Subject: Undriven guide to run beside our size 45 axes

Hello,

Our customers build small gantries for packing and electronics assembly with our driven axes of size 45. They need a passive linear guide axis with a carriage, to lie parallel to the driven one and carry the free end of the beam. We expect to sell 5,000 a year with 300 mm of stroke.

It has to match the driven axis: 45 mm wide, with the payload face 54 mm above a flat mounting face. That face has four M4 threads on 42 x 34.5 mm and two 4 mm pin holes, 34.5 mm apart on the centre line across. Our clamps hook into side grooves 4.2 mm wide at the mouth and 2.6 mm deep that start 3.5 mm above the mounting face. Our switch brackets need a dovetail groove in the flank, 24.5 mm up, with a 5 mm mouth and 2 mm deep. Both our inductive and our magnetic switches must be able to detect the carriage.

Please keep it within 460 mm overall and 1.3 kg. At the payload face it must take 600 N downward or 300 N sideways, or moments of 5.5 Nm in roll and 4.7 Nm in pitch or yaw, each alone, for 5,000 km at up to 1.5 m/s. An empty carriage should move with no more than 5 N. The driven axis limits the travel, but the carriage must not run off when pushed by hand.

It works indoors, in dust and paper fluff, and must reach IP40. Some users add sealing air, so we want a G1/8 port in an end face.

Works cost should stay under 120 euros. Our works saws, turns, mills, grinds, presses, welds and assembles. Regular suppliers cover extrusions, castings, forgings, mouldings, sheet metal, surface treatment and bearings.

Regards,
Product management, linear axes

---

## What the free end of a gantry asks

There is no drive, so the work lies in the guide, the closure and the match to the driven axis. The loads act at the payload face, 54 mm up. The ball rows will lie 15.2 mm up, so a side force has a lever of 38.8 mm: 300 N × 38.8 mm = 11.6 Nm of roll. That is twice the roll moment in the brief, and it is the hardest case.

## Choosing the guide and the closure

| Choice | Option | At the brief's limits | Result |
|---|---|---|---|
| Guide | Plain polymer slide | At a friction of 0.2, 600 N drags with 120 N; at 1.5 m/s that is 180 W of heat | Out |
| Guide | Two 10 mm shafts held at their ends | 300 N each over a 366 mm span: FL³/48EI = 3.0 mm of sag | Out |
| Guide | One ball rail, supported along its length | Rolling friction, no free span | Chosen |
| Closure | Bellows | Folded to a sixth of their full length, 60 mm at each end: 66 + 300 + 120 + 16 = 502 mm overall | Out, limit 460 |
| Closure | Steel strip that the carriage lifts | No added length, some drag | Chosen |
| Body | Milled from bar | A 45 x 45 x 398 mm bar weighs 2.2 kg, and most becomes chips | Out on cost |
| Body | Extruded | Grooves, recess and screw channels come from the die | Chosen |

## Does one size 12 block carry it?

I take a bought rail, 12 mm wide and 396 mm long, with one long block rated C = 3,240 N for 100 km.

- **600 N down:** (3,240/600)³ × 100 = 15,700 km.
- **5.5 Nm roll:** the rows are 12.6 mm apart, so each carries 5,500/12.6 = 437 N. That equals a central load of 873 N, which gives 5,100 km.
- **4.7 Nm pitch or yaw:** over 32 mm of loaded balls the end ones see 6 × 4,700/32² = 27.5 N/mm. A central 880 N gives the same, so this too lasts about 5,000 km.
- **300 N sideways:** the 11.6 Nm of roll alone equals 1,850 N, which gives 540 km at best. The block's static limit of 33.5 Nm is not in danger, but the life is missed.

A second rail beside the first would cure the last case. It would also add a second guide to the dearest bought item and would not fit between the flanks. I keep one rail, but with this block the side force in running is bounded: the roll moment allows 5.5 Nm/38.8 mm, or about 140 N at the payload face. The side force also loads the balls directly, so about 120 N lasts the 5,000 km.

For the full 300 N the rail needs two stronger blocks in line: they share 1,850 + 300 = 2,150 N, but so close together only 0.81 of their rating counts, so at this row spacing each needs C = 1,075 N × ∛50 / 0.81 = 4,890 N. Whether they fit between the flanks and within 460 mm and 1.3 kg, and what they add in cost and drag, has to be worked out.

## A profile that holds the rail and shuts the top

The profile is an open U with a 14 mm slot. The rail lies in a milled seat 10 mm above the underside, against a 1.3 mm high reference edge. Sixteen M3 screws at 25 mm pitch hold it in a floor 4.8 mm thick. The threads are cut from below through 4 mm access holes, because a tool from above would have to reach 35 mm down through the slot. Three chambers stiffen the floor in torsion.

The strip is 26 mm wide and overlaps each lip by 6 mm. Two magnet strips under its edges hold it down, so it must be magnetisable: hard-rolled 301.

## Lifting the strip with little drag

The strip stands still and passes through the carriage, between its body and its cover. A rigid guide channel would rub over its whole face and bind with tolerances. I let the strip form one free wave, 6.9 mm high, with 55 mm radii. Two deflectors push it up and two hold-downs push it back, each touching on one line.

At 0.1 mm thick, the bending stress at that radius is Et/2R = 190,000 × 0.1/110 = 173 MPa. At the contact lines the strip bends tighter, to an estimated 260 MPa. I estimate the drag at 1.4 N, and 2.1 N with the worst tolerances. A 0.15 mm strip would be 3.4 times as stiff, and its drag of about 4.7 N would use nearly all of the 5 N.

## A carriage through a 14 mm slot

The slide body has a 12.6 mm neck, which leaves 0.7 mm on each side. Above the slot a bridge carries two rows of pads, one on each side of the strip. The bridge is crowned like the wave and clears it by 1.0 mm. The cover clears it by 0.5 mm.

For 5.5 Nm of roll, one pad row takes 5,500/17.25 = 319 N. The bridge is weakest 8 mm off the middle, where the block-screw holes cut it: 319 × 9.25/47 mm³ = 63 MPa. Die-cast A380 yields at about 160 MPa, so the static load is carried. Its fatigue strength is about 140 MPa in smooth, sound bars; what the holes' notch and casting pores leave of that has to be worked out before release.

Each flank has a milled face with two M2 threads for an inductive flag. An inductive switch senses bare aluminium from only about 0.4 of its distance for steel, so one flag is fitted, 30 x 7.5 mm, of magnetic stainless steel. At 0.6 mm thick and with countersunk screws it stays 0.1 mm inside the 45 mm width, and it fits either flank. Below each face lies a 3 x 10 mm rod magnet, level with the switch groove.

## Ends that close, clamp and stop

Each cap has a tongue reaching 6 mm over the profile. Two M4 set screws in it press a plate onto the strip. At 0.15 Nm each gives about 0.15/(0.2 × 0.004) = 190 N.

A rubber buffer in each cap meets the slide body 0.5 mm past the stroke, with 24.5 mm of rail still beyond the block. Both caps come from one die, so both have the G1/8 port, and each is delivered with a plug.

## Materials and processes at 5,000 a year

| Piece | Material | Process | What it asks of the shape |
|---|---|---|---|
| Profile | Aluminium 6063-T6, anodised | Extruded, sawn, milled, tapped | Constant section, stock in the rail seat |
| End cap, 2 | Aluminium A380, painted | Die-cast, milled, drilled, tapped | Draft, hollow inside |
| Slide body | Aluminium A380 | Die-cast, milled, tapped | Two side cores for the waist |
| Slide cover | Acetal | Injection moulded | Thin walls, drafted hooks |
| Hold-down, 2 | Acetal | Injection moulded | Parting at the top face |
| Deflector, 2 | PA6 | Injection moulded | No parting line across the running face |
| Buffer, 2 | NBR | Rubber moulded | Parting under the head |
| Pressure plate, 2 | Stainless steel 304 | Stamped and bent | Pilot hole, rounded corners |
| Switch flag | Stainless steel 430 | Stamped, countersunk | Flat, rounded corners |
| Cover strip | Spring steel 301 | Cut from slit coil | Constant width, round edges |

Rail and block, magnets, screws, plugs and labels are bought. There are no cables or hoses inside.

## Building it and getting back in

1. Glue the magnet strips into the profile and screw down the rail.
2. Set the slide body on the block, glue in the switch magnets, then fit the block screws and the deflectors.
3. Push the block from its mandrel onto the rail.
4. Lay the strip in and fit the cover with its hold-downs while the strip's ends are free. Forming the wave draws the ends in by 1.6 mm in total.
5. Screw on the flag, hook on the pressure plates, fit the caps with their labels, then tighten the set screws.

To change a strip, remove the payload and the cover and loosen the set screws. The caps stay on, and the plates' turned-up edges lead the new strip in.

## Check against the brief

| Target | Verdict |
|---|---|
| Stroke 300 mm | Met, with 0.5 mm spare at each end |
| Length 460 mm | Met, 414 mm |
| Width 45, payload face at 54 mm | Met |
| M4 threads, pin holes, clamp and bracket grooves | Met: threads on 42 x 34.5 mm, 4 mm holes 34.5 mm apart, clamp grooves 4.2 x 2.6 mm from 3.5 mm up, dovetails 5 x 2 mm at 24.5 mm |
| Mass 1.3 kg | Met, about 1.16 kg |
| 600 N down, 5,000 km | Met for the guide, 15,700 km |
| 5.5 Nm roll; 4.7 Nm pitch and yaw | To be tested: roll comes to 5,100 km, pitch and yaw to about 5,000 km, so there is no real reserve for preload or shocks; the stronger blocks must be worked out for these moments too |
| 300 N sideways, 5,000 km | Missed: static only; about 120 N in running |
| 1.5 m/s, and the strip's life over 5,000 km | To be tested |
| Push force 5 N | To be tested |
| Inductive and magnetic switches | Magnets fitted, field at the switch to be tested; steel flag fitted, its distance from the inductive switch in your bracket to be tested |
| No run-off by hand | Met for a steady push, buffers at both ends with 24.5 mm of rail left; the blow of a loaded carriage on the caps' M3 screws is still to be calculated |
| IP40 | To be tested; top grooves are 0.8 mm and the cover's rim gap is 0.5 mm |
| G1/8 port | Met, in both end faces |
| 120 euros | Not costed; served by the extrusion, the shared cap die and the mouldings, but parts, tools and assembly must be priced with the stronger guide before release |

I accept these trade-offs:

- The open profile is weak in torsion, so it needs a flat base and clamps along its length.
- The pads are 6 mm wide, which leaves 1 mm of wall beside each M4 thread.
- The guide has too little play to absorb misalignment. The user must align it closely to the driven axis or fit a floating joint. How closely stays open: misalignment adds to the side force, of which the block bears only about 120 N in running, so the permitted error must be calculated.
One thing I don't accept: an uncoupled carriage can slide down when the axis is tilted, and with its load it can crush a hand. So each end cap bears a 30 x 14 mm label with the signs for crushed hands and for reading the instructions. The instructions must come in the box, and must say to prop the carriage or take off its load before it is uncoupled.

The model that follows still has the single size 12 block. Its release waits for the stronger guide, and for the tests and calculations left open above.

design.py (build123d, millimetres) builds the pieces and their assembly, and ends with product, the parts list, where each made piece names the folder of its shop programs. Its other words: bodies: what moves as one, the first standing still; joins: how the copies of a body hold; joints: a tree, each at 0 in the pose drawn; flexible: thin and springy; stops: copies that meet at the end of a range; order: each copy with the way it comes from, and how far; show: about six seconds of the product at work; stands: false if it is held, hung or bolted down; mounted: what a wall, door or bench holds; bends: pressed aside as the other moves; carries: the load of its use; yearly: how many are made in a year; spec: the ratings, loads, sizes and flows of such a product; tools: tool points with their payload. Part 1 of 2:

FILE: design.py
"""Guide axis, size 45, 300 mm stroke: a passive slide on a ball rail, in an aluminium profile closed by a steel strip."""
from math import cos, pi, radians, sin, tan

from build123d import *


# X runs along the travel. Heights named _Z count from the profile's underside, those named _H from their piece's origin.
STROKE = 300
RESERVE = 0.5  # travel past each end of the stroke, up to the buffer
SLIDE_X = STROKE / 2
DRAFT, CORE_DRAFT, PLASTIC_DRAFT = 1.5, 3, 1  # cast and moulded faces lean by these
STOCK = 0.4  # left on cast and extruded faces that are milled
LEAD_IN = 0.3
PITCH = {1.6: 0.35, 2: 0.4, 2.5: 0.45, 3: 0.5, 4: 0.7}  # ISO 261 coarse threads
M3_CLEAR = 3.4
UNDER_TOOL = 0.8  # a blind hole is drilled this much deeper than it is tapped or reamed
RISING = (Align.CENTER, Align.CENTER, Align.MIN)

# Profile
SIZE, PROFILE_L, CORNER_R, DIE_R = 45, 398, 1, 0.4  # the underside is flat
HALF, END_X = SIZE / 2, PROFILE_L / 2
CLAMP_GROOVE_Z, CLAMP_GROOVE_W, CLAMP_GROOVE_DEEP = 3.5, 4.2, 2.6  # takes the mounting clamps
LEDGE_W, LEDGE_STEP = 1.4, 0.4
LINE_Z, LINE_DEEP = 11.7, 0.5
SENSOR_GROOVE_Z, SENSOR_GROOVE_W, SENSOR_GROOVE_DEEP = 24.5, 5, 2  # takes the sensor brackets
DOVETAIL = 45  # they hook behind its lips, which are undercut at this angle
TOP_GROOVE_YS, TOP_GROOVE_W = (15.7, 17.8), 0.8  # too narrow for the 1 mm probe of IP40
RECESS_W, STRIP_Z = 27, 44.3  # the strip lies in this recess; the top grooves are as deep
SLOT_W, LIP_Z = 14, 40  # the slide's neck runs in this slot, and the lips bear the strip's clamps
SLOT_LEAD = 1  # at both ends of the slot; it centres the neck before the runner block meets the rail
WALL, GROOVE_WALL = 2.7, 1.6
FLOOR_Z, SEAT_Z, RIDGE_W, EDGE_H, SEAT_PLAY = 7.2, 10, 15.2, 2, 0.3  # the rail's seat and reference edge
SEAT_LEAD = 0.7  # what milling leaves of the extruded trough's slope leads the rail into its seat
ACCESS_D = 4  # the rail's threads are drilled and tapped from below, through these holes in the underside
CHAMBER_Z, CHAMBER_H, CHAMBER_R = 3.5, 3.4, 1  # three chambers stiffen the floor in torsion
MID_CHAMBER_W, SIDE_CHAMBER_W, SIDE_CHAMBER_Y = 11, 10, 12.4
CAP_SCREW_Y, CAP_SCREW_ZS = 18.5, (11, 39.5)
CHANNEL_D, CHANNEL_SLIT, CHANNEL_BOSS_D, CHANNEL_THREAD = 2.5, 1.5, 6.2, 10  # screw channels, tapped M3
MAGNET_W, MAGNET_T, MAGNET_Y, MAGNET_PLAY, GLUE_GAP = 3, 1, 11.2, 0.2, 0.04  # the magnets lie below the strip's seat
NOTCH_Z, NOTCH_DEEP, NOTCH_D, NOTCH_FLAT = 7, 1, 20, 4  # room for the plug's tip in each end of the rail's seat

# Miniature ball guide, size 12, with a long runner block
RAIL_L, RAIL_W, RAIL_H = 396, 12, 7.8
RAIL_LEAD, GROOVE_LEAD, WIPER_LEAD = 1, 0.6, 0.4  # lead-ins on the rail's ends, its ball grooves and the wipers
RAIL_HOLES, RAIL_PITCH, RAIL_HOLE_D, RAIL_BORE_D, RAIL_BORE_DEEP = 16, 25, 3.5, 6, 3.5
BLOCK_W, BLOCK_H, BLOCK_UNDER_H, BLOCK_BODY_L, BLOCK_GAP = 27, 13, 3, 32, 0.5
BLOCK_HOLES, BLOCK_THREAD, BLOCK_RELIEF_W, BLOCK_RELIEF = 20, 4, 12, 0.4
RETURN_L, WIPER_T, WIPER_GAP, LUBE_D, LUBE_H = 6, 1, 0.05, 1.5, 10.4
BALL_D, BALL_Y, BALL_H, BALL_TURN_R, BALL_PLAY, BALLS = 2.38, 6.3, 5.2, 2.3, 0.04, 30  # balls in each of two loops
END_SCREW_Y, END_SCREW_H, END_SCREW_D, END_SCREW_L, END_HEAD_D = 9.5, 9.4, 1.6, 10, 3
WIRE_D, WIRE_Y, WIRE_X, WIRE_LEG, WIRE_SLOT = 0.4, 4.85, 20.6, 4, 0.9

# Slide body; its origin lies on the runner block's top
SLIDE_Z, PAD_Z = SEAT_Z + BLOCK_H, 54
PAD_H = PAD_Z - SLIDE_Z
PAD_L, PAD_W, PAD_Y, PAD_R = 52.6, 6, 17.25, 0.6
PAD_THREAD_X, PIN_D, PIN_PILOT_D, PIN_DEEP = 21, 4, 3.8, 4.5  # M4 threads and 4 H7 holes for ISO 2338 pins fix the payload
COVER_SCREW_X, PAD_GAP, GAP_H = 8.5, 8, 28.5
FLAG_L, FLAG_Y, FLAG_H, FLAG_R = 28.4, 21.8, 27, 1.3  # the milled face for a switch flag, on each flank, just proud of the cover
FLAG_HOLE_X, FLAG_HOLE_H, FLAG_THREAD, FLAG_SINK = 12, 25, 4, 0.55  # the sink clears the screw's head, which is deeper than the flag
BASE_L, BASE_W, SHOULDER, FLANGE_H, CAST_R = 66, 32, 1.5, 12, 1
TOWER_L, NECK_W, TOWER_H = 54, 12.6, 19.5  # the deflectors stand on the tower
BRIDGE_L, BRIDGE_H = 30.6, 27.1  # the bridge is crowned like the strip that passes over it
WAIST_L, WAIST_LOW_H, WAIST_HIGH_H = 57, 5.5, 22.5  # the profile's lips run in the waist
FOOT_H, SPOT_D = 5, 6  # seats of the four block screws, and the holes that lead to them
POCKET_W, POCKET_DRAFT = 6.6, 2
POCKETS = ((0, 24.6, 23), (19.6, 9, 16.3), (22.4, 14.6, 8.5))  # middle, length and height of each core
PEG_X, PEG_D, PEG_L = 20, 3, 3
ROD_D, ROD_L, ROD_Y, ROD_PLAY = 3, 10, 16.6, 0.1  # a rod magnet in each flank, poles along the travel, works the switches on the profile
ROD_H, ROD_BOSS_L, ROD_BOSS_Y = SENSOR_GROOVE_Z - SLIDE_Z, 20, 18.2  # the profile's wall is too near for a rod to leave its trough

# Cover strip. The slide lifts it in one free wave: a crest, two straight flanks, and two feet of the crest's radius.
STRIP_W, STRIP_T, STRIP_L = 26, 0.1, PROFILE_L - 0.6
LIFT_R, LIFT_ANGLE, LIFT_FLANK = 55, 17, 7
LIFT_SIN, LIFT_COS = sin(radians(LIFT_ANGLE)), cos(radians(LIFT_ANGLE))
LIFT_X, LIFT_H = 2 * LIFT_R * LIFT_SIN + LIFT_FLANK * LIFT_COS, 2 * LIFT_R * (1 - LIFT_COS) + LIFT_FLANK * LIFT_SIN

# Deflector and hold-down. Each touches the strip on one line, so the strip's own spring takes up their tolerances
RAMP_BACK_X, RAMP_WIDE_X, RAMP_TIP_X, RAMP_W, RAMP_T, CHEEK_T = 15.3, 20, 23.5, 25, 1.5, 1.3
RAMP_R, RAMP_TOUCH = 20, 0.5  # the ramp touches this far down the flank
RAMP_AXIS_X = (LIFT_R - RAMP_R) * LIFT_SIN + RAMP_TOUCH * LIFT_COS
RAMP_AXIS_Z = STRIP_Z + LIFT_H - LIFT_R + (LIFT_R - RAMP_R) * LIFT_COS - RAMP_TOUCH * LIFT_SIN
SHOE_X, SHOE_L, SHOE_W, SHOE_Z = 29, 5.4, 25.6, 47.6
SOLE_R, SOLE_ANGLE = 10, 10  # the sole touches the foot where that has this slope
SOLE_AXIS_X = LIFT_X - (LIFT_R - STRIP_T - SOLE_R) * sin(radians(SOLE_ANGLE))
SOLE_AXIS_Z = STRIP_Z + LIFT_R - (LIFT_R - STRIP_T - SOLE_R) * cos(radians(SOLE_ANGLE))
STUD_X, STUD_Y, STUD_L, STUD_BOSS_D, STUD_HOLE_DEEP = 28.5, 7, 2.8, 5.2, 3.2
PEG_TIGHT, RIB_TIGHT, RIB_R, PEG_POINT = 0.1, 0.4, 0.25, 30  # pegs and studs are knurled with three crush ribs; tight counts on the diameter

# Slide cover; its origin lies in its rim
COVER_Z, COVER_L, COVER_H, COVER_R = 45.5, 67.5, 7.7, 0.4  # the rim runs 0.5 above the profile's top, for IP40
COVER_W = 43.3
NOSE_W, NOSE_H, CROWN_X = 29, 5.8, 16
CORNER_IN_X, CORNER_OUT_X, CORNER_H = 32.3, 30.8, 6.5  # the corners are swept back, and fall toward the ends
COVER_WALL, SKIRT_T, COVER_PLAY = 1.4, 0.9, 0.3
COVER_SCREW_L, COVER_HEAD_D, COVER_HEAD_H, COVER_LAND = 6, 4.7, 1.3, 0.2  # ISO 7046 M2.5
COVER_HOLE_D, COVER_SINK = 2.8, 0.1
HOOK_X, HOOK_Y, HOOK_Z = PAD_L / 2 + 0.25, 18.2, 47.2  # four hooks snap under the wings' ends and bear the strip's lift
HOOK_W, HOOK_T = 2.6, 1
BARB, BARB_LAND, BARB_ANGLE = 0.5, 0.3, 30  # lead-in and catch both slope, so the cover goes on and comes off by hand

# Switch flag, the inductive switch's target; it stays within the profile's width and below the payload
TARGET_L, TARGET_T, TARGET_TOP_Z = 30, 0.6, 53
FLAG_SCREW_L, FLAG_HEAD_D, FLAG_LAND = 4, 3.8, 0.1  # ISO 7046 M2

# End cap; its origin lies in its inner face, and +X points outward
CAP_T, CAP_W, CAP_LOW_Z, CAP_TOP_Z = 8, 44.6, 0.3, 49.1
HEAD_ROOM_D, HEAD_ROOM_DEEP = 7, 3.7
TONGUE_W, TONGUE_L, TONGUE_LOW_Z, TONGUE_TOP_Z, TONGUE_R = 30, 6, 45.6, 50, 0.5
TONGUE_LEAD = 0.8  # leads the tongue over the pressure plate
ARC_END_X, ARC_MID_X = 3.5, 6  # the tongue's curved back
SET_SCREW_X, SET_SCREW_Y, SET_SCREW_L = -2.6, 8.2, 5
PORT_Z, PORT_D, PORT_PITCH, PORT_MOUTH_D = 12.2, 9.728, 0.907, 10.6  # ISO 228 G1/8, for sealing air
PORT_CORE_D, PORT_BOSS_D, PORT_BOSS_X = 8, 14, 1.5
SET_SCREW_KEY, SET_SCREW_KEY_DEEP, SET_SCREW_TIP = 2, 2, 0.45  # ISO 4026 M4
CAP_SCREW_L, RAIL_SCREW_L, BLOCK_SCREW_L = 12, 10, 8  # ISO 4762 M3
PLUG_L, PLUG_KEY, PLUG_KEY_DEEP, PLUG_SINK = 8, 5, 4, 0.3  # DIN 906 R1/8; its 1:16 taper is drawn parallel
CAP_WALL, CAP_RIM, HOLLOW_ZS, SCREW_BOSS_D = 2.8, 3.2, (5.4, 43.6), 10
LUG_L, LUG_PLAY = 3, 0.25  # two lugs in the side chambers lead the cap onto its screw holes
BUFFER_Z, BUFFER_D, BUFFER_T, BUFFER_STEM_D, BUFFER_STEM_L, BUFFER_TIGHT = 29, 10, 5, 7, 7, 0.6
BUFFER_BOSS_D, BUFFER_CORE_D, BUFFER_BORE_DEEP = 12, 6.4, 8
BUFFER_BOSS_L = END_X - (STROKE / 2 + RESERVE + BASE_L / 2 - (SHOULDER + 2) * tan(radians(DRAFT))) - BUFFER_T
TAB_ROOM_W, TAB_ROOM_DEEP = 22, 2  # takes the pressure plate's tab
LABEL_W, LABEL_H, LABEL_T, LABEL_Z = 30, 14, 0.1, 27  # the warning label, between the port and the upper screws

# Pressure plate; its origin lies in its underside, over the profile's end, and +X points outward
PLATE_L, PLATE_W, PLATE_T, PLATE_R, BEND_R = 4.6, STRIP_W, 0.6, 0.8, 0.6
PILOT_D = 2  # the die's pilot
TOE_ANGLE, TOE_L = 30, 0.9  # the front edge is turned up, and leads a new strip under the plate
TAB_W, TAB_L, PLATE_PLAY = 21, 1.8, 0.3  # the tab hooks over the profile's end, and the shoulders beside it meet the cap

RAIL_XS = [(k - (RAIL_HOLES - 1) / 2) * RAIL_PITCH for k in range(RAIL_HOLES)]
CAP_SCREWS = [(side * CAP_SCREW_Y, z) for side in (-1, 1) for z in CAP_SCREW_ZS]
BLOCK_SCREWS = [(i * BLOCK_HOLES / 2, j * BLOCK_HOLES / 2) for i in (-1, 1) for j in (-1, 1)]
END_SCREWS = [(side * END_SCREW_Y, END_SCREW_H) for side in (-1, 1)]
PAD_THREADS = [(i * PAD_THREAD_X, j * PAD_Y) for i in (-1, 1) for j in (-1, 1)]
PIN_HOLES = [(0, j * PAD_Y) for j in (-1, 1)]
COVER_SCREWS = [(-j * COVER_SCREW_X, j * PAD_Y) for j in (-1, 1)]
PEGS = [(i * PEG_X, 0) for i in (-1, 1)]
HOOKS = [Location((0, j * HOOK_Y, 0), (0, 0, turn)) for j in (-1, 1) for turn in (0, 180)]
SET_SCREWS = [(SET_SCREW_X, j * SET_SCREW_Y) for j in (-1, 1)]


def slope(height, angle=DRAFT):
    return height * tan(radians(angle))


# ---------------------------------------------------------------- fixed link


def profile_section():
    """The section as extruded, with stock in the rail's seat."""
    inner, behind = HALF - WALL, HALF - SENSOR_GROOVE_DEEP - GROOVE_WALL
    mouth = SENSOR_GROOVE_W / 2 - DIE_R / tan(radians(DOVETAIL / 2)) + DIE_R  # before its lips are rounded
    root = mouth + SENSOR_GROOVE_DEEP / tan(radians(DOVETAIL))
    jog, boss_y, trough = root + DIE_R, CAP_SCREW_Y - CHANNEL_BOSS_D / 2, RAIL_W / 2 + SEAT_LEAD
    with BuildSketch() as room:
        Polygon((0, SEAT_Z + STOCK), (trough - EDGE_H + STOCK, SEAT_Z + STOCK), (trough, SEAT_Z + EDGE_H),
                (RIDGE_W / 2, SEAT_Z + EDGE_H), (RIDGE_W / 2, FLOOR_Z), (boss_y, FLOOR_Z), (boss_y, CAP_SCREW_ZS[0]),
                (inner, CAP_SCREW_ZS[0]), (inner, SENSOR_GROOVE_Z - jog - WALL), (behind, SENSOR_GROOVE_Z - jog),
                (behind, SENSOR_GROOVE_Z + jog), (inner, SENSOR_GROOVE_Z + jog + WALL), (inner, CAP_SCREW_ZS[1]),
                (boss_y, CAP_SCREW_ZS[1]), (boss_y, LIP_Z), (SLOT_W / 2, LIP_Z), (SLOT_W / 2, SIZE), (0, SIZE), align=None)
        fillet(room.vertices().filter_by(lambda v: v.X > 0 and v.Y < SIZE and all(abs(v.Y - z) > 1e-6 for z in CAP_SCREW_ZS)), DIE_R)
        with Locations(*[(CAP_SCREW_Y, z) for z in CAP_SCREW_ZS]):
            Circle(CHANNEL_BOSS_D / 2, mode=Mode.SUBTRACT)
    with BuildSketch() as section:
        Rectangle(HALF, SIZE, align=Align.MIN)
        fillet(section.vertices().group_by(Axis.X)[-1], CORNER_R)
        add(room.sketch, mode=Mode.SUBTRACT)
        with Locations((0, SIZE)):
            RectangleRounded(RECESS_W, 2 * (SIZE - STRIP_Z), DIE_R, mode=Mode.SUBTRACT)
        with Locations((HALF, SENSOR_GROOVE_Z)):
            Polygon((0, -mouth), (0, mouth), (-SENSOR_GROOVE_DEEP, root), (-SENSOR_GROOVE_DEEP, -root), align=None, mode=Mode.SUBTRACT)
        fillet(section.vertices().filter_by(lambda v: v.X > inner and abs(v.Y - SENSOR_GROOVE_Z) < jog), DIE_R)
        with Locations((HALF, CLAMP_GROOVE_Z + (CLAMP_GROOVE_W + LEDGE_STEP) / 2)):
            RectangleRounded(2 * CLAMP_GROOVE_DEEP, CLAMP_GROOVE_W - LEDGE_STEP, DIE_R, mode=Mode.SUBTRACT)
        with Locations((HALF, CLAMP_GROOVE_Z + LEDGE_STEP)):
            Rectangle(2 * LEDGE_W, 2 * LEDGE_STEP, mode=Mode.SUBTRACT)
        with Locations((HALF, LINE_Z)):
            RegularPolygon(LINE_DEEP, 4, mode=Mode.SUBTRACT)
        with Locations(*[(y, SIZE) for y in TOP_GROOVE_YS]):
            SlotOverall(2 * (SIZE - STRIP_Z), TOP_GROOVE_W, rotation=90, mode=Mode.SUBTRACT)
        with Locations((MAGNET_Y, STRIP_Z)):
            Rectangle(MAGNET_W + 2 * MAGNET_PLAY, 2 * (MAGNET_T + MAGNET_PLAY), mode=Mode.SUBTRACT)
        for z, toward in zip(CAP_SCREW_ZS, (135, -135)):
            with Locations(Location((CAP_SCREW_Y, z), toward)):
                Circle(CHANNEL_D / 2, mode=Mode.SUBTRACT)
                Rectangle(CHANNEL_BOSS_D, CHANNEL_SLIT, align=(Align.MIN, Align.CENTER), mode=Mode.SUBTRACT)
        with Locations((SIDE_CHAMBER_Y, CHAMBER_Z)):
            RectangleRounded(SIDE_CHAMBER_W, CHAMBER_H, CHAMBER_R, mode=Mode.SUBTRACT)
        mirror(about=Plane.YZ)
        with Locations((0, CHAMBER_Z)):
            RectangleRounded(MID_CHAMBER_W, CHAMBER_H, CHAMBER_R, mode=Mode.SUBTRACT)
    return section.sketch


def make_profile():
    section = profile_section()
    with BuildPart() as profile:
        with BuildSketch(Plane.YZ):
            add(section)
        extrude(amount=END_X, both=True)
        # The slot's lead-ins
        with BuildSketch(Plane.XY.offset(LIP_Z)):
            with Locations((-END_X, 0), (END_X, 0)):
                RegularPolygon(SLOT_W / 2 + SLOT_LEAD, 4)
        extrude(amount=SIZE - LIP_Z, mode=Mode.SUBTRACT)
        # The rail's seat; its +Y side is the reference edge
        with Locations((0, -SEAT_PLAY / 2, SEAT_Z)):
            Box(PROFILE_L, RAIL_W + SEAT_PLAY, 2 * EDGE_H, align=RISING, mode=Mode.SUBTRACT)
        with Locations(*[(x, 0, SEAT_Z) for x in RAIL_XS]):
            CounterSinkHole(3 / 2, 3 / 2 + LEAD_IN / 2, SEAT_Z - CHAMBER_Z, 90)
        with Locations(*[Plane((x, 0, 0), z_dir=(0, 0, -1)) for x in RAIL_XS]):
            CounterSinkHole(ACCESS_D / 2, ACCESS_D / 2 + LEAD_IN, CHAMBER_Z, 90)
        for end in (-1, 1):
            with BuildSketch(Plane.YZ.offset(end * END_X)):
                with Locations(*CAP_SCREWS):
                    Circle(3 / 2)
            extrude(amount=-end * CHANNEL_THREAD, mode=Mode.SUBTRACT)
            with BuildSketch(Plane.XY.offset(NOTCH_Z)):
                with Locations((end * (END_X - NOTCH_DEEP + NOTCH_D / 2), 0)):
                    SlotCenterToCenter(NOTCH_FLAT, NOTCH_D, rotation=90)
            extrude(amount=SIZE, mode=Mode.SUBTRACT)
    return profile.part


def cap_casting():
    """The end cap as die-cast; the die parts at its inner face."""
    floor_x, tongue_high = CAP_T - CAP_WALL, TONGUE_TOP_Z + STOCK + slope(TONGUE_L) - TONGUE_LOW_Z
    with BuildPart() as back:
        with BuildSketch(Plane.YZ):
            with Locations((0, TONGUE_LOW_Z + tongue_high / 2)):
                Rectangle(TONGUE_W, tongue_high)
        extrude(amount=CAP_T, taper=DRAFT)
        with BuildSketch():
            with BuildLine():
                ThreePointArc((ARC_END_X, -TONGUE_W / 2), (ARC_MID_X, 0), (ARC_END_X, TONGUE_W / 2))
                Polyline((ARC_END_X, TONGUE_W / 2), (0, TONGUE_W), (0, -TONGUE_W), (ARC_END_X, -TONGUE_W / 2))
            make_face()
        extrude(amount=2 * SIZE, dir=(0, 0, 1), mode=Mode.INTERSECT)
    with BuildPart() as cap:
        with BuildSketch(Plane.YZ):
            with Locations((0, (CAP_LOW_Z + CAP_TOP_Z) / 2)):
                RectangleRounded(CAP_W, CAP_TOP_Z - CAP_LOW_Z, CORNER_R)
        extrude(amount=CAP_T, taper=DRAFT)
        # The tongue over the strip's end, and its raised back
        add(back.part)
        with BuildSketch(Plane.YZ):
            with Locations((0, TONGUE_LOW_Z + tongue_high / 2)):
                Rectangle(TONGUE_W, tongue_high)
        extrude(amount=TONGUE_L, dir=(-1, 0, 0), taper=DRAFT)
        fillet([e for e in cap.edges().filter_by(lambda e: abs(e.center().X + TONGUE_L) < 1e-6) if abs(e.center().Y) > 1], TONGUE_R)
        fillet(cap.edges().filter_by(Axis.Y).sort_by_distance((0, 0, TONGUE_LOW_Z))[0], TONGUE_R)
        with BuildSketch(Plane.XZ):
            with Locations((-TONGUE_L, TONGUE_LOW_Z)):
                RegularPolygon(TONGUE_LEAD, 4)
        extrude(amount=TONGUE_W, both=True, mode=Mode.SUBTRACT)
        # The hollow on the inside, between rim and bosses
        with BuildSketch(Plane.YZ) as hollow:
            with Locations((0, sum(HOLLOW_ZS) / 2)):
                Rectangle(CAP_W - 2 * CAP_RIM, HOLLOW_ZS[1] - HOLLOW_ZS[0])
            for y, z in CAP_SCREWS:
                with Locations((y, z + (z - HALF) / abs(z - HALF) * SCREW_BOSS_D / 2)):
                    SlotCenterToCenter(SCREW_BOSS_D, SCREW_BOSS_D, rotation=90, mode=Mode.SUBTRACT)
            with Locations((0, PORT_Z - PORT_BOSS_D / 2)):
                SlotCenterToCenter(PORT_BOSS_D, PORT_BOSS_D, rotation=90, mode=Mode.SUBTRACT)
            fillet(hollow.vertices().filter_by(lambda v: v.Y in HOLLOW_ZS or abs(v.X) > CAP_SCREW_Y), 2 * CAST_R)
        extrude(amount=floor_x, taper=CORE_DRAFT, mode=Mode.SUBTRACT)
        fillet(cap.faces().filter_by(lambda f: abs(f.center().X - floor_x) < 1e-6).edges(), CAST_R)
        # Room for the pressure plate's tab, under the tongue
        with BuildPart(mode=Mode.SUBTRACT) as tab_room:
            with BuildSketch(Plane.YZ.offset(-CAST_R)):
                with Locations((0, TONGUE_LOW_Z)):
                    RectangleRounded(TAB_ROOM_W, 3 * TAB_L, CAST_R, align=(Align.CENTER, Align.MAX))
            extrude(amount=CAST_R + TAB_ROOM_DEEP, taper=CORE_DRAFT)
            fillet(tab_room.edges().group_by(Axis.X)[-1], TONGUE_R)
        # The port's boss stands back, so that the air gets round the rail's end
        with BuildPart(mode=Mode.SUBTRACT) as relief:
            with BuildSketch(Plane.YZ):
                with Locations((0, HOLLOW_ZS[0] + CAST_R / 2)):
                    RectangleRounded(PORT_BOSS_D + 6 * CAST_R, PORT_BOSS_D + 2 * CAST_R, 2 * CAST_R, align=(Align.CENTER, Align.MIN))
            extrude(amount=PORT_BOSS_X, taper=CORE_DRAFT)
            fillet(relief.edges().group_by(Axis.X)[-1], TONGUE_R)
        with BuildSketch(Plane.YZ.offset(floor_x)):
            with Locations((0, BUFFER_Z)):
                Circle(BUFFER_BOSS_D / 2)
        extrude(amount=floor_x + BUFFER_BOSS_L, dir=(-1, 0, 0), taper=DRAFT)
        fillet(cap.edges().filter_by(GeomType.CIRCLE).filter_by(lambda e: (e.arc_center - Vector(floor_x, 0, BUFFER_Z)).length < 1e-3), CAST_R)
        with BuildSketch(Plane.YZ):
            with Locations(*[(side * SIDE_CHAMBER_Y, CHAMBER_Z) for side in (-1, 1)]):
                RectangleRounded(SIDE_CHAMBER_W - 2 * LUG_PLAY, CHAMBER_H - 2 * LUG_PLAY, CHAMBER_R)
        extrude(amount=LUG_L, dir=(-1, 0, 0), taper=CORE_DRAFT)
        chamfer(cap.faces().filter_by(lambda f: abs(f.center().X + LUG_L) < 1e-6 and f.center().Z < FLOOR_Z).edges(), LEAD_IN)
        # Cored holes for the buffer and the port
        with BuildSketch(Plane.YZ.offset(-BUFFER_BOSS_L)):
            with Locations((0, BUFFER_Z)):
                Circle(BUFFER_CORE_D / 2)
        extrude(amount=BUFFER_BOSS_L + floor_x, taper=POCKET_DRAFT, mode=Mode.SUBTRACT)
        with BuildSketch(Plane.XY.offset(PORT_Z)):
            mouth = (PORT_MOUTH_D - PORT_CORE_D) / 2
            Polygon((CAP_T, 0), (CAP_T, PORT_MOUTH_D / 2), (CAP_T - mouth, PORT_CORE_D / 2),
                    (PORT_BOSS_X, PORT_CORE_D / 2 - slope(CAP_T - mouth - PORT_BOSS_X, CORE_DRAFT)), (PORT_BOSS_X, 0), align=None)
        revolve(axis=Axis((0, 0, PORT_Z), (1, 0, 0)), mode=Mode.SUBTRACT)
        # Room for the screw heads, open to the flanks
        with BuildPart(mode=Mode.SUBTRACT) as rooms:
            with BuildSketch(Plane.YZ.offset(CAP_T)):
                with Locations(*[(y + y / CAP_SCREW_Y * HEAD_ROOM_D / 2, z) for y, z in CAP_SCREWS]):
                    SlotCenterToCenter(HEAD_ROOM_D, HEAD_ROOM_D + slope(HEAD_ROOM_DEEP, CORE_DRAFT))
            extrude(amount=HEAD_ROOM_DEEP, dir=(-1, 0, 0), taper=CORE_DRAFT)
            fillet(rooms.edges().group_by(Axis.X)[0], TONGUE_R)
    return cap.part


def make_end_cap():
    casting = cap_casting()
    with BuildPart() as cap:
        add(casting)
        split(bisect_by=Plane.XY.offset(TONGUE_TOP_Z), keep=Keep.BOTTOM)
        with BuildSketch(Plane.YZ):
            with Locations(*CAP_SCREWS):
                Circle(M3_CLEAR / 2)
            with Locations((0, PORT_Z)):
                Circle(PORT_D / 2)
        extrude(amount=CAP_T, mode=Mode.SUBTRACT)
        with Locations(Plane((-BUFFER_BOSS_L, 0, BUFFER_Z), z_dir=(-1, 0, 0))):
            CounterSinkHole(BUFFER_STEM_D / 2, BUFFER_STEM_D / 2 + LEAD_IN, BUFFER_BORE_DEEP, 90)
        with Locations(*[(x, y, TONGUE_TOP_Z) for x, y in SET_SCREWS]):
            CounterSinkHole(4 / 2, 4 / 2 + LEAD_IN / 2, TONGUE_TOP_Z - TONGUE_LOW_Z, 90)
    return cap.part


def make_buffer():
    """Its origin lies under its head, which points to +Z."""
    with BuildPart() as buffer:
        Cylinder(BUFFER_D / 2, BUFFER_T, align=RISING)
        fillet(buffer.edges().sort_by(Axis.Z)[-1], CAST_R)
        with Locations((0, 0, -BUFFER_STEM_L)):
            Cylinder((BUFFER_STEM_D + BUFFER_TIGHT) / 2, BUFFER_STEM_L, align=RISING)
        chamfer(buffer.edges().sort_by(Axis.Z)[0], 2 * LEAD_IN)
    return buffer.part


def make_pressure_plate():
    with BuildPart() as plate:
        with BuildSketch(Plane.XZ):
            with BuildLine():
                tips = []
                for up in (0, PLATE_T):
                    flat = Line((-PLATE_L, up), (0, up))
                    toe = JernArc(flat @ 0, (-1, 0), BEND_R + PLATE_T - up, -TOE_ANGLE)
                    tab = JernArc(flat @ 1, (1, 0), BEND_R + up, -90)
                    tips.append([Line(bend @ 1, bend @ 1 + bend % 1 * leg) @ 1 for bend, leg in ((toe, TOE_L), (tab, TAB_L))])
                for under, over in zip(*tips):
                    Line(under, over)
            make_face()
        extrude(amount=PLATE_W / 2, both=True)
        with Locations(*[(-PLATE_PLAY, side * (TAB_W + PLATE_W) / 2) for side in (-1, 1)]):
            Box(PLATE_L, PLATE_W, PLATE_W, align=(Align.MIN, Align.CENTER, Align.CENTER), mode=Mode.SUBTRACT)
        # The blank's corners: at the toe, at the tab, and inside and outside at the shoulders
        corners = plate.edges().filter_by(lambda e: abs(e.length - PLATE_T) < 1e-6).group_by(Axis.X)
        inside, outside = corners.group(-PLATE_PLAY).group_by(lambda e: round(abs(e.center().Y), 2))
        fillet([*corners[0], *corners[-1], *outside], PLATE_R)
        fillet(inside, PLATE_T / 2)
        with Locations((-PLATE_L / 2, 0, PLATE_T)):
            Hole(PILOT_D / 2)
    return plate.part


def make_cover_strip():
    """A flat spring strip, drawn as the slide bends it."""
    with BuildPart() as strip:
        with BuildSketch(Plane.XZ):
            with BuildLine():
                for up in (0, STRIP_T):
                    crest = CenterArc((SLIDE_X, LIFT_H - LIFT_R), LIFT_R + up, 90 - LIFT_ANGLE, 2 * LIFT_ANGLE)
                    for way, top in ((1, crest @ 0), (-1, crest @ 1)):
                        foot = JernArc((SLIDE_X + way * LIFT_X, up), (-way, 0), LIFT_R - up, -way * LIFT_ANGLE)
                        Line(top, foot @ 1)
                        Line(foot @ 0, (way * STRIP_L / 2, up))
                for way in (-1, 1):
                    Line((way * STRIP_L / 2, 0), (way * STRIP_L / 2, STRIP_T))
            make_face()
        extrude(amount=STRIP_W / 2, both=True)
    return strip.part


# ---------------------------------------------------------------- moving link


def slide_waist():
    """The room for one of the profile's lips, on the +Y side; a side core of the die forms it."""
    with BuildPart() as waist:
        with BuildSketch(Plane.XZ.offset(-NECK_W / 2)):
            with Locations((0, (WAIST_LOW_H + WAIST_HIGH_H) / 2)):
                RectangleRounded(WAIST_L, WAIST_HIGH_H - WAIST_LOW_H, 1.5 * CAST_R)
        extrude(amount=SIZE, dir=(0, 1, 0), taper=-DRAFT)
        fillet(waist.faces().sort_by(Axis.Y)[0].edges(), CAST_R)
        # It also bevels both ends of the wing from below, for the cover's hooks
        with BuildSketch(Plane.XZ.offset(-STRIP_W / 2)):
            end, low = WAIST_L / 2 - CAST_R, WAIST_HIGH_H - 2 * CAST_R
            catch = HOOK_Z - SLIDE_Z - slope(HOOK_Y - HOOK_W / 2 - STRIP_W / 2)
            Polygon((end, low), (end, catch + slope(end - HOOK_X, BARB_ANGLE)), (HOOK_X - (catch - low) / slope(1, BARB_ANGLE), low), align=None)
            mirror(about=Plane.YZ)
        extrude(amount=SIZE - STRIP_W / 2 + NECK_W / 2, dir=(0, 1, 0), taper=-DRAFT)
    return waist.part


def rod_trough():
    """The seat of the +Y magnet; the same side core forms it."""
    radius, axis_y = ROD_D / 2 + ROD_PLAY, ROD_Y + ROD_PLAY - GLUE_GAP
    with BuildPart() as trough:
        with BuildSketch(Plane.YZ):
            with Locations((axis_y, ROD_H)):
                Circle(radius)
                Polygon((0, radius), (0, -radius), (ROD_D, -radius - slope(ROD_D, CORE_DRAFT)), (ROD_D, radius + slope(ROD_D, CORE_DRAFT)), align=None)
        extrude(amount=ROD_L, both=True)
        with BuildSketch(Plane.XZ.offset(ROD_D - axis_y)):
            with Locations((0, ROD_H)):
                Rectangle(ROD_L + 2 * ROD_PLAY, ROD_L)
        extrude(amount=3 * ROD_D, dir=(0, 1, 0), taper=-CORE_DRAFT, mode=Mode.INTERSECT)
    return trough.part


def slide_casting():
    """The slide body as die-cast; the die parts at the shoulders' underside."""
    waist, trough, wing_low = slide_waist(), rod_trough(), SIZE - SLIDE_Z
    grow = 2 * slope(PAD_H - wing_low)
    with BuildPart() as slide:
        with BuildSketch(Plane.XY.offset(-SHOULDER)):
            RectangleRounded(BASE_L, BASE_W, 2 * CAST_R)
        extrude(amount=SHOULDER + FLANGE_H, taper=DRAFT)
        with BuildSketch(Plane.XY.offset(FLANGE_H)):
            Rectangle(TOWER_L, NECK_W + 2 * CAST_R)
        extrude(amount=TOWER_H - FLANGE_H, taper=DRAFT)
        with BuildSketch(Plane.XY.offset(FLANGE_H)):
            Rectangle(BRIDGE_L, 2 * PAD_Y)
        extrude(amount=PAD_H - FLANGE_H, taper=DRAFT)
        with BuildSketch(Plane.XZ):
            with Locations((0, BRIDGE_H - LIFT_R)):
                Circle(LIFT_R)
        extrude(amount=SIZE, both=True, mode=Mode.INTERSECT)
        # A boss on each flank brings its magnet close to the profile's wall
        with BuildSketch(Plane.XY.offset(-SHOULDER)) as bosses:
            Rectangle(ROD_BOSS_L, 2 * ROD_BOSS_Y)
            chamfer(bosses.vertices(), 3 * CAST_R)
        extrude(amount=SHOULDER + FLANGE_H, taper=DRAFT)
        # The two wings: each a long and a short pad, with the cover's seat between them
        with BuildSketch(Plane.XY.offset(wing_low)):
            with Locations(*PIN_HOLES):
                RectangleRounded(PAD_L + grow, PAD_W + grow, PAD_R)
        extrude(amount=PAD_H + STOCK - wing_low, taper=DRAFT)
        with BuildSketch(Plane.XY.offset(GAP_H)):
            with Locations(*COVER_SCREWS):
                Rectangle(PAD_GAP - 2 * slope(PAD_H - GAP_H), 2 * PAD_W)
        extrude(amount=2 * (PAD_H - GAP_H), taper=-DRAFT, mode=Mode.SUBTRACT)
        fillet(slide.faces().sort_by_distance((0, 0, BRIDGE_H))[0].edges().filter_by(lambda e: abs(e.center().Y) > NECK_W), PAD_R)
        with BuildPart() as flags:
            with BuildSketch(Plane.XY.offset(wing_low)):
                with Locations(*[(0, side * (FLAG_Y + STOCK - PAD_W / 4)) for side in (-1, 1)]):
                    Rectangle(FLAG_L, PAD_W / 2)
            extrude(amount=FLAG_H - wing_low, taper=DRAFT)
            fillet(flags.edges().filter_by(Axis.Y).group_by(Axis.Z)[-1], FLAG_R)
        for turn in (0, 180):
            add([waist, trough], rotation=(0, 0, turn), mode=Mode.SUBTRACT)
        # The recess for the runner block, and the cores above it
        with BuildSketch(Plane.XY.offset(-SHOULDER)):
            Rectangle(2 * BASE_L, BLOCK_W - 2 * STOCK)
        extrude(amount=SHOULDER - STOCK, taper=CORE_DRAFT, mode=Mode.SUBTRACT)
        for x, length, high in POCKETS:
            with BuildPart(mode=Mode.SUBTRACT) as cores:
                with BuildSketch(Plane.XY.offset(-SHOULDER)):
                    with Locations(*{(x, 0), (-x, 0)}):
                        RectangleRounded(length, POCKET_W, 2.5 * CAST_R)
                extrude(amount=high + SHOULDER, taper=POCKET_DRAFT)
                fillet(cores.edges().group_by(Axis.Z)[-1], CAST_R)
    return slide.part


def make_slide_body():
    casting = slide_casting()
    with BuildPart() as slide:
        add(casting)
        # The pads and the flag faces are milled
        with Locations((0, 0, PAD_H)):
            Box(2 * BASE_L, 2 * FLAG_Y, SIZE, align=(Align.CENTER, Align.CENTER, Align.MAX), mode=Mode.INTERSECT)
        # The runner block's seat; its +Y side is the reference edge
        with Locations((0, -SEAT_PLAY / 2, -SHOULDER)):
            Box(BASE_L, BLOCK_W + SEAT_PLAY, SHOULDER, align=RISING, mode=Mode.SUBTRACT)
        with Locations(*[(x, y, BRIDGE_H) for x, y in BLOCK_SCREWS]):
            CounterBoreHole(M3_CLEAR / 2, SPOT_D / 2, BRIDGE_H - FOOT_H)
        with Locations(*[(x, y, TOWER_H) for x, y in PEGS]):
            CounterSinkHole(PEG_D / 2, PEG_D / 2 + LEAD_IN, TOWER_H - FLANGE_H, 90)
        with Locations(*[(x, y, PAD_H) for x, y in PAD_THREADS]):
            CounterSinkHole(4 / 2, 4 / 2 + LEAD_IN / 2, PAD_H - WAIST_HIGH_H, 90)
        with Locations(*[(x, y, PAD_H) for x, y in PIN_HOLES]):
            CounterSinkHole(PIN_D / 2, PIN_D / 2 + LEAD_IN / 2, PIN_DEEP, 90)
            Hole(PIN_PILOT_D / 2, PIN_DEEP + UNDER_TOOL)
        with Locations(*[(x, y, GAP_H) for x, y in COVER_SCREWS]):
            Hole(2.5 / 2, GAP_H - WAIST_HIGH_H)
        for side in (-1, 1):
            with BuildSketch(Plane.XZ.offset(side * FLAG_Y)):
                with Locations((-FLAG_HOLE_X, FLAG_HOLE_H), (FLAG_HOLE_X, FLAG_HOLE_H)):
                    Circle(2 / 2)
            extrude(amount=-side * FLAG_THREAD, mode=Mode.SUBTRACT)
            with Locations(*[Plane((x, -side * FLAG_Y, FLAG_HOLE_H), z_dir=(0, -side, 0)) for x in (-FLAG_HOLE_X, FLAG_HOLE_X)]):
                CounterSinkHole((2 - PITCH[2]) / 2, 2 / 2 + FLAG_SINK, FLAG_THREAD + UNDER_TOOL, 90)
    return slide.part


def ribbed_peg(length):
    """A pointed peg along +Z; its three ribs grip even where the moulding's scatter leaves its core loose."""
    tip = PEG_D / 2 - LEAD_IN
    with BuildPart() as peg:
        with BuildSketch():
            Circle((PEG_D + PEG_TIGHT) / 2)
            with PolarLocations((PEG_D + RIB_TIGHT) / 2 - RIB_R, 3, start_angle=60):
                Circle(RIB_R)
        extrude(amount=length)
        Cone(tip + slope(length, PEG_POINT), tip, length, align=RISING, mode=Mode.INTERSECT)
    return peg.part


def ramp_barrel(radius):
    """A cylinder about the ramp's axis, in the deflector's coordinates."""
    with BuildPart() as barrel:
        with BuildSketch(Plane.XZ):
            with Locations((RAMP_AXIS_X - PEG_X, RAMP_AXIS_Z - SLIDE_Z - TOWER_H)):
                Circle(radius)
        extrude(amount=SIZE, both=True)
    return barrel.part


def make_deflector():
    """The ramp that lifts the strip. Its origin lies on its peg's axis, at its seat; its back lies against the bridge."""
    outside, inside, peg = ramp_barrel(RAMP_R), ramp_barrel(RAMP_R - RAMP_T), ribbed_peg(PEG_L)
    with BuildPart() as deflector:
        with BuildSketch() as plan:
            with Locations((RAMP_BACK_X - PEG_X, 0)):
                Rectangle(RAMP_WIDE_X - RAMP_BACK_X, RAMP_W, align=(Align.MIN, Align.CENTER))
                Rectangle(RAMP_TIP_X - RAMP_BACK_X, NECK_W, align=(Align.MIN, Align.CENTER))
            fillet(plan.vertices(), CAST_R)
        extrude(amount=2 * LIFT_H)
        add(inside, mode=Mode.SUBTRACT)
        with BuildSketch():
            with Locations(*[((RAMP_BACK_X + RAMP_TIP_X) / 2 - PEG_X, side * (NECK_W / 2 - CHEEK_T)) for side in (-1, 1)]):
                Rectangle(RAMP_TIP_X - RAMP_BACK_X - CHEEK_T, CHEEK_T)
        extrude(amount=2 * LIFT_H, taper=-PLASTIC_DRAFT)
        with BuildSketch():
            Circle(PEG_D / 2 + RIB_R)
        extrude(amount=2 * LIFT_H, taper=-PLASTIC_DRAFT)
        add(outside, mode=Mode.INTERSECT)
        add(peg, rotation=(180, 0, 0))
    return deflector.part


def make_hold_down():
    """The shoe that lays the strip down again and closes the gap under the cover. Its origin lies in its top face."""
    stud = ribbed_peg(STUD_L)
    with BuildPart() as shoe:
        with BuildSketch():
            RectangleRounded(SHOE_L, SHOE_W, CAST_R)
        extrude(amount=SHOE_Z - STRIP_Z, dir=(0, 0, -1), taper=PLASTIC_DRAFT)
        with BuildSketch(Plane.XZ):
            with Locations((SOLE_AXIS_X - SHOE_X, SOLE_AXIS_Z - SHOE_Z)):
                Circle(SOLE_R)
        extrude(amount=SHOE_W, both=True, mode=Mode.INTERSECT)
        with Locations(*[(STUD_X - SHOE_X, side * STUD_Y) for side in (-1, 1)]):
            add(stud)
    return shoe.part


def cover_form(wall=0.0, skirt=0.0):
    """The cover as a solid; with wall and skirt, the room inside it."""
    nose, side = NOSE_W / 2 - wall, COVER_W / 2 - skirt
    quarter = [(COVER_L / 2 - wall, nose), (CORNER_IN_X - wall, nose), (CORNER_OUT_X - wall, side)]
    with BuildPart() as form:
        with BuildSketch() as plan:
            half = [(x, -y) for x, y in quarter[::-1]] + quarter
            Polygon(*half, *[(-x, -y) for x, y in half], align=None)
            fillet(plan.vertices().filter_by(lambda v: abs(abs(v.X) - quarter[1][0]) > 1e-6), 2 * COVER_R)
        extrude(amount=COVER_H - wall, taper=DRAFT if wall else PLASTIC_DRAFT)
        # The corners fall a little toward the ends, the crown between them further
        for start, end_h, width in ((PAD_L / 2, CORNER_H, COVER_W), (CROWN_X, NOSE_H, NOSE_W + 2 * wall)):
            with BuildSketch(Plane.XZ):
                with BuildLine():
                    TangentArc((start, COVER_H - wall), (COVER_L / 2, end_h - wall), tangent=(1, 0))
                    Polyline((COVER_L / 2, end_h - wall), (COVER_L / 2, 2 * COVER_H), (start, 2 * COVER_H), (start, COVER_H - wall))
                make_face()
                mirror(about=Plane.YZ)
            extrude(amount=width / 2, both=True, mode=Mode.SUBTRACT)
    return form.part


def cover_skin(wall=0.0, skirt=0.0):
    """The cover's form, outside or inside, with its top edges rounded."""
    form = cover_form(wall, skirt)
    with BuildPart() as skin:
        add(form)
        tops = skin.faces().filter_by(lambda f: f.normal_at().Z > 0.5)
        walls = skin.faces().filter_by(lambda f: abs(f.normal_at().Z) < 0.5 and f.bounding_box().min.Z < COVER_R)
        fillet([e for e in tops.edges() if e in walls.edges()], COVER_R)
    return skin.part


def cover_hook():
    """The hook at a window's +X end, about y = 0; it hangs from the roof, and its barb lies under the window."""
    catch, roof, window = HOOK_Z - COVER_Z, COVER_H - COVER_WALL, PAD_L / 2 + COVER_PLAY
    land = catch - slope(BARB, BARB_ANGLE)
    tip = land - BARB_LAND - BARB / slope(1, BARB_ANGLE)
    back = HOOK_X + HOOK_T + slope(roof - tip, PLASTIC_DRAFT)
    with BuildPart() as hook:
        with BuildSketch(Plane.XZ):
            Polygon((window, roof + COVER_R), (window, roof), (HOOK_X, catch), (HOOK_X - BARB, land), (HOOK_X - BARB, land - BARB_LAND), (HOOK_X, tip),
                    (HOOK_X + HOOK_T, tip), (back, roof - COVER_R), (back + 2 * COVER_R, roof + COVER_R), align=None)
        extrude(amount=HOOK_W, both=True)
        with BuildSketch():
            Rectangle(COVER_L, HOOK_W - 2 * slope(catch, PLASTIC_DRAFT))
        extrude(amount=COVER_H, taper=-PLASTIC_DRAFT, mode=Mode.INTERSECT)
    return hook.part


def cover_hollow():
    """The room inside the cover, with its windows and notches."""
    room, hook = cover_skin(COVER_WALL, SKIRT_T), cover_hook()
    seat_h, shoe_h = SLIDE_Z + GAP_H - COVER_Z, SHOE_Z - COVER_Z
    studs = [(i * STUD_X, j * STUD_Y) for i in (-1, 1) for j in (-1, 1)]
    play = 2 * COVER_PLAY
    with BuildPart() as hollow:
        add(room)
        # Seats for the two screws, and bosses for the hold-downs
        with BuildSketch(Plane.XY.offset(seat_h)):
            with Locations(*[(x, y + y / PAD_Y * SKIRT_T) for x, y in COVER_SCREWS]):
                Rectangle(PAD_GAP - play, PAD_W + play + 2 * SKIRT_T)
        extrude(amount=COVER_H, mode=Mode.SUBTRACT)
        with BuildSketch(Plane.XY.offset(shoe_h)):
            with Locations(*studs):
                Circle(STUD_BOSS_D / 2)
        extrude(amount=COVER_H, taper=-PLASTIC_DRAFT, mode=Mode.SUBTRACT)
        with Locations(*[(x, y, shoe_h) for x, y in studs]):
            Cylinder(PEG_D / 2, STUD_HOLE_DEEP, align=RISING)
            Cone(PEG_D / 2 + LEAD_IN, PEG_D / 2, LEAD_IN, align=RISING)
        # Windows for the four pads
        with BuildSketch():
            with Locations(*PIN_HOLES):
                RectangleRounded(PAD_L + play, PAD_W + play, PAD_R + COVER_PLAY)
            with Locations(*COVER_SCREWS):
                Rectangle(PAD_GAP - play, 2 * PAD_W, mode=Mode.SUBTRACT)
        extrude(amount=2 * COVER_H)
        with Locations(*HOOKS):
            add(hook, mode=Mode.SUBTRACT)
        # Notches for the flag faces
        with BuildPart() as notches:
            with BuildSketch():
                with Locations((0, -COVER_W / 2), (0, COVER_W / 2)):
                    Rectangle(FLAG_L + play, 4 * SKIRT_T)
            extrude(amount=SLIDE_Z + FLAG_H + COVER_PLAY - COVER_Z, taper=DRAFT)
            fillet(notches.edges().filter_by(Axis.Y).group_by(Axis.Z)[-1], FLAG_R)
    return hollow.part


def make_slide_cover():
    skin, hollow = cover_skin(), cover_hollow()
    with BuildPart() as cover:
        add(skin)
        add(hollow, mode=Mode.SUBTRACT)
        with Locations(*[(x, y, COVER_H) for x, y in COVER_SCREWS]):
            CounterSinkHole(COVER_HOLE_D / 2, COVER_HEAD_D / 2 + COVER_SINK + COVER_LAND, COVER_H, 90)
    return cover.part


def make_switch_flag():
    """Its origin lies in its back, midway between its screws, and +Y points outward."""
    with BuildPart() as flag:
        with Locations((0, 0, COVER_Z - SLIDE_Z - FLAG_HOLE_H)):
            Box(TARGET_L, TARGET_T, TARGET_TOP_Z - COVER_Z, align=(Align.CENTER, Align.MIN, Align.MIN))
        fillet(flag.edges().filter_by(Axis.Y), PLATE_R)
        with Locations(*[Plane((x, TARGET_T, 0), z_dir=(0, 1, 0)) for x in (-FLAG_HOLE_X, FLAG_HOLE_X)]):
            CounterSinkHole(2 / 2, FLAG_HEAD_D / 2 + FLAG_LAND, TARGET_T, 90)
    return flag.part


# ---------------------------------------------------------------- bought parts


def make_rail():
    groove = (BALL_D + BALL_PLAY) / 2
    with BuildPart() as rail:
        Box(RAIL_L, RAIL_W, RAIL_H, align=RISING)
        chamfer(rail.edges().filter_by(Axis.X, reverse=True).filter_by(lambda e: e.center().Z > 1), RAIL_LEAD)
        with BuildSketch(Plane.YZ) as section:
            Rectangle(RAIL_W, RAIL_H, align=(Align.CENTER, Align.MIN))
            chamfer(section.vertices(), LEAD_IN)
            with Locations((-BALL_Y, BALL_H), (BALL_Y, BALL_H)):
                Circle(groove, mode=Mode.SUBTRACT)
                Rectangle(2 * (BALL_Y - WIRE_Y) + WIRE_SLOT, WIRE_SLOT, mode=Mode.SUBTRACT)
        extrude(amount=RAIL_L / 2, both=True, mode=Mode.INTERSECT)
        with Locations(*[Plane((end * RAIL_L / 2, side * BALL_Y, BALL_H), z_dir=(-end, 0, 0)) for end in (-1, 1) for side in (-1, 1)]):
            Cone(groove + GROOVE_LEAD, groove, BALL_D, align=RISING, mode=Mode.SUBTRACT)
        with Locations(*[(x, 0, RAIL_H) for x in RAIL_XS]):
            CounterBoreHole(RAIL_HOLE_D / 2, RAIL_BORE_D / 2, RAIL_BORE_DEEP, RAIL_H)
    return rail.part


def saddle(top, gap):
    """The section of the runner block, astride the rail."""
    with BuildSketch() as section:
        with Locations((0, (BLOCK_UNDER_H + top) / 2)):
            Rectangle(BLOCK_W, top - BLOCK_UNDER_H)
        chamfer(section.vertices(), LEAD_IN)
        Rectangle(RAIL_W + 2 * gap, 2 * (RAIL_H + gap), mode=Mode.SUBTRACT)
    return section.sketch


def make_runner_block():
    """Like the return covers and wipers, it has its origin at the rail's base."""
    section = saddle(BLOCK_H, BLOCK_GAP)
    with BuildPart() as block:
        with BuildSketch(Plane.YZ):
            add(section)
            with Locations((0, BLOCK_H)):
                Rectangle(BLOCK_RELIEF_W, 2 * BLOCK_RELIEF, mode=Mode.SUBTRACT)
            with Locations(*[(side * y, BALL_H) for side in (-1, 1) for y in (BALL_Y, BALL_Y + 2 * BALL_TURN_R)]):
                Circle((BALL_D + BALL_PLAY) / 2, mode=Mode.SUBTRACT)
        extrude(amount=BLOCK_BODY_L / 2, both=True)
        with Locations(*[(x, y, BLOCK_H) for x, y in BLOCK_SCREWS]):
            Hole(3 / 2, BLOCK_THREAD)
        for end in (-1, 1):
            with BuildSketch(Plane.YZ.offset(end * BLOCK_BODY_L / 2)):
                with Locations(*END_SCREWS):
                    Circle(END_SCREW_D / 2)
            extrude(amount=-end * BLOCK_THREAD, mode=Mode.SUBTRACT)
    return block.part


def make_return_cover():
    """It turns the balls of both loops into their return bores; it lies from x = 0 outward."""
    section = saddle(BLOCK_H - BLOCK_RELIEF, BLOCK_GAP)
    with BuildPart() as cover:
        with BuildSketch(Plane.YZ):
            add(section)
            with Locations(*END_SCREWS):
                Circle(END_SCREW_D / 2 + WIPER_GAP, mode=Mode.SUBTRACT)
        extrude(amount=RETURN_L)
        with Locations(*[(0, side * (BALL_Y + BALL_TURN_R), BALL_H) for side in (-1, 1)]):
            Torus(BALL_TURN_R, (BALL_D + BALL_PLAY) / 2, mode=Mode.SUBTRACT)
        with Locations(Location((WIRE_X - BLOCK_BODY_L / 2, 0, BALL_H), (90, 0, 0))):
            Cylinder(WIRE_D / 2, 2 * (WIRE_Y + WIRE_LEG), mode=Mode.SUBTRACT)
    return cover.part


def make_wiper():
    section = saddle(BLOCK_H - BLOCK_RELIEF, WIPER_GAP)
    with BuildPart() as wiper:
        with BuildSketch(Plane.YZ):
            add(section)
            with Locations((0, LUBE_H)):
                Circle(LUBE_D / 2, mode=Mode.SUBTRACT)
        extrude(amount=WIPER_T)
        lip = wiper.edges().group_by(Axis.X)[-1].filter_by(lambda e: abs(e.center().Y) < BALL_Y and e.center().Z < RAIL_H + BLOCK_GAP)
        chamfer(lip, WIPER_LEAD)
        with Locations(*[Plane((WIPER_T, y, z), z_dir=(1, 0, 0)) for y, z in END_SCREWS]):
            CounterSinkHole(END_SCREW_D / 2 + WIPER_GAP, END_HEAD_D / 2, WIPER_T, 90)
    return wiper.part


def make_wiper_screw():
    """It holds wiper and return cover to the block; its origin lies in its top face."""
    with BuildPart() as screw:
        with BuildSketch(Plane.XZ):
            Polygon((0, 0), (0, -END_SCREW_L), (END_SCREW_D / 2, -END_SCREW_L), (END_SCREW_D / 2, (END_SCREW_D - END_HEAD_D) / 2),
                    (END_HEAD_D / 2, 0), align=None)
        revolve(axis=Axis.Z)
        hex_socket(0.9, 0, 0.6)
    return screw.part


def make_ball_loop():
    """One circuit of balls: the loaded row, two turns and the return row. Its origin lies in its middle."""
    half_loop, places = BLOCK_BODY_L + pi * BALL_TURN_R, []
    for k in range(BALLS // 2):
        run = k * 2 * half_loop / BALLS
        turn = max(run - BLOCK_BODY_L, 0) / BALL_TURN_R
        x, y = min(run, BLOCK_BODY_L) - BLOCK_BODY_L / 2 + BALL_TURN_R * sin(turn), -BALL_TURN_R * cos(turn)
        places += [(x, y), (-x, -y)]
    with BuildPart() as loop:
        with Locations(*places):
            Sphere(BALL_D / 2)
    return loop.part


def make_retainer():
    """The wire that keeps a row of balls in the block when it is off the rail."""
    with BuildPart() as wire:
        with BuildLine() as path:
            FilletPolyline((-WIRE_X, WIRE_LEG), (-WIRE_X, 0), (WIRE_X, 0), (WIRE_X, WIRE_LEG), radius=2 * WIRE_D)
        with BuildSketch(Plane((-WIRE_X, WIRE_LEG, 0), z_dir=(0, -1, 0))):
            Circle(WIRE_D / 2)
        sweep(path=path.line)
    return wire.part


def make_magnet_strip():
    with BuildPart() as magnet:
        Box(STRIP_L, MAGNET_W, MAGNET_T, align=RISING)
    return magnet.part


def make_switch_magnet():
    with BuildPart() as magnet:
        Cylinder(ROD_D / 2, ROD_L, align=RISING)
        chamfer(magnet.edges().filter_by(GeomType.CIRCLE), 0.2)
    return magnet.part


def hex_socket(key, top, deep):
    """Cuts a key's socket into the part that is being built."""
    with BuildSketch(Plane.XY.offset(top)) as socket:
        RegularPolygon(key / 2, 6, major_radius=False)
    extrude(socket.sketch, amount=-deep, mode=Mode.SUBTRACT)

def make_cap_screw(length):
    """ISO 4762 M3."""
    with BuildPart() as screw:
        Cylinder(5.5 / 2, 3, align=RISING)
        chamfer(screw.edges().sort_by(Axis.Z)[-1], 0.25)
        with Locations((0, 0, -length)):
            Cylinder(3 / 2, length, align=RISING)
        chamfer(screw.edges().sort_by(Axis.Z)[0], 0.35)
        hex_socket(2.5, 3, 1.6)
    return screw.part


def make_grub(d, length, key, key_deep, tip):
    """A headless socket screw; its origin lies in its top face."""
    with BuildPart() as screw:
        with Locations((0, 0, -length)):
            Cylinder(d / 2, length, align=RISING)
        chamfer(screw.edges().sort_by(Axis.Z)[0], tip)
        hex_socket(key, 0, key_deep)
    return screw.part


def make_cover_screw():
    """ISO 7046 M2.5, with a cross recess; its origin lies in its top face."""
    with BuildPart() as screw:
        with BuildSketch(Plane.XZ):
            Polygon((0, 0), (0, -COVER_SCREW_L), (1, -COVER_SCREW_L), (2.5 / 2, 0.25 - COVER_SCREW_L), (2.5 / 2, -COVER_LAND - (COVER_HEAD_D - 2.5) / 2),
                    (COVER_HEAD_D / 2, -COVER_LAND), (COVER_HEAD_D / 2, 0), align=None)
        revolve(axis=Axis.Z)
        for plane in (Plane.XZ, Plane.YZ):
            with BuildSketch(plane.rotated((0, 0, 45))):
                Polygon((-1.45, 0), (-0.4, -1.5), (0.4, -1.5), (1.45, 0), align=None)
            extrude(amount=0.3, both=True, mode=Mode.SUBTRACT)
    return screw.part


def make_flag_screw():
    """ISO 7046 M2, with a cross recess; its origin lies in its top face."""
    with BuildPart() as screw:
        with BuildSketch(Plane.XZ):
            Polygon((0, 0), (0, -FLAG_SCREW_L), (0.8, -FLAG_SCREW_L), (2 / 2, 0.2 - FLAG_SCREW_L), (2 / 2, -FLAG_LAND - (FLAG_HEAD_D - 2) / 2),
                    (FLAG_HEAD_D / 2, -FLAG_LAND), (FLAG_HEAD_D / 2, 0), align=None)
        revolve(axis=Axis.Z)
        for plane in (Plane.XZ, Plane.YZ):
            with BuildSketch(plane):
                Polygon((-0.95, 0), (-0.3, -0.9), (0.3, -0.9), (0.95, 0), align=None)
            extrude(amount=0.2, both=True, mode=Mode.SUBTRACT)
    return screw.part


def make_warning_label():
    """Its origin lies in its glued face."""
    with BuildPart() as label:
        Box(LABEL_H, LABEL_W, LABEL_T, align=RISING)
    return label.part


if __name__ == "__main__":
    end_cap, buffer, plate, magnet = make_end_cap(), make_buffer(), make_pressure_plate(), make_magnet_strip()
    deflector, hold_down, switch_magnet = make_deflector(), make_hold_down(), make_switch_magnet()
    return_cover, wiper, ball_loop, retainer = make_return_cover(), make_wiper(), make_ball_loop(), make_retainer()
    wiper_screw, cover_screw = make_wiper_screw(), make_cover_screw()
    flag_screw, label = make_flag_screw(), make_warning_label()
    rail_screw, cap_screw, block_screw = make_cap_screw(RAIL_SCREW_L), make_cap_screw(CAP_SCREW_L), make_cap_screw(BLOCK_SCREW_L)
    set_screw = make_grub(4, SET_SCREW_L, SET_SCREW_KEY, SET_SCREW_KEY_DEEP, SET_SCREW_TIP)
    plug = make_grub(PORT_D, PLUG_L, PLUG_KEY, PLUG_KEY_DEEP, 2 * LEAD_IN)
    turns = [Location((0, 0, 0), (0, 0, angle)) for angle in (0, 180)]
    ends = [turn * Location((END_X, 0, 0)) for turn in turns]
    sides = [Location((SLIDE_X, 0, 0)) * turn for turn in turns]
    outward, inward = (0, 90, 0), (0, -90, 0)
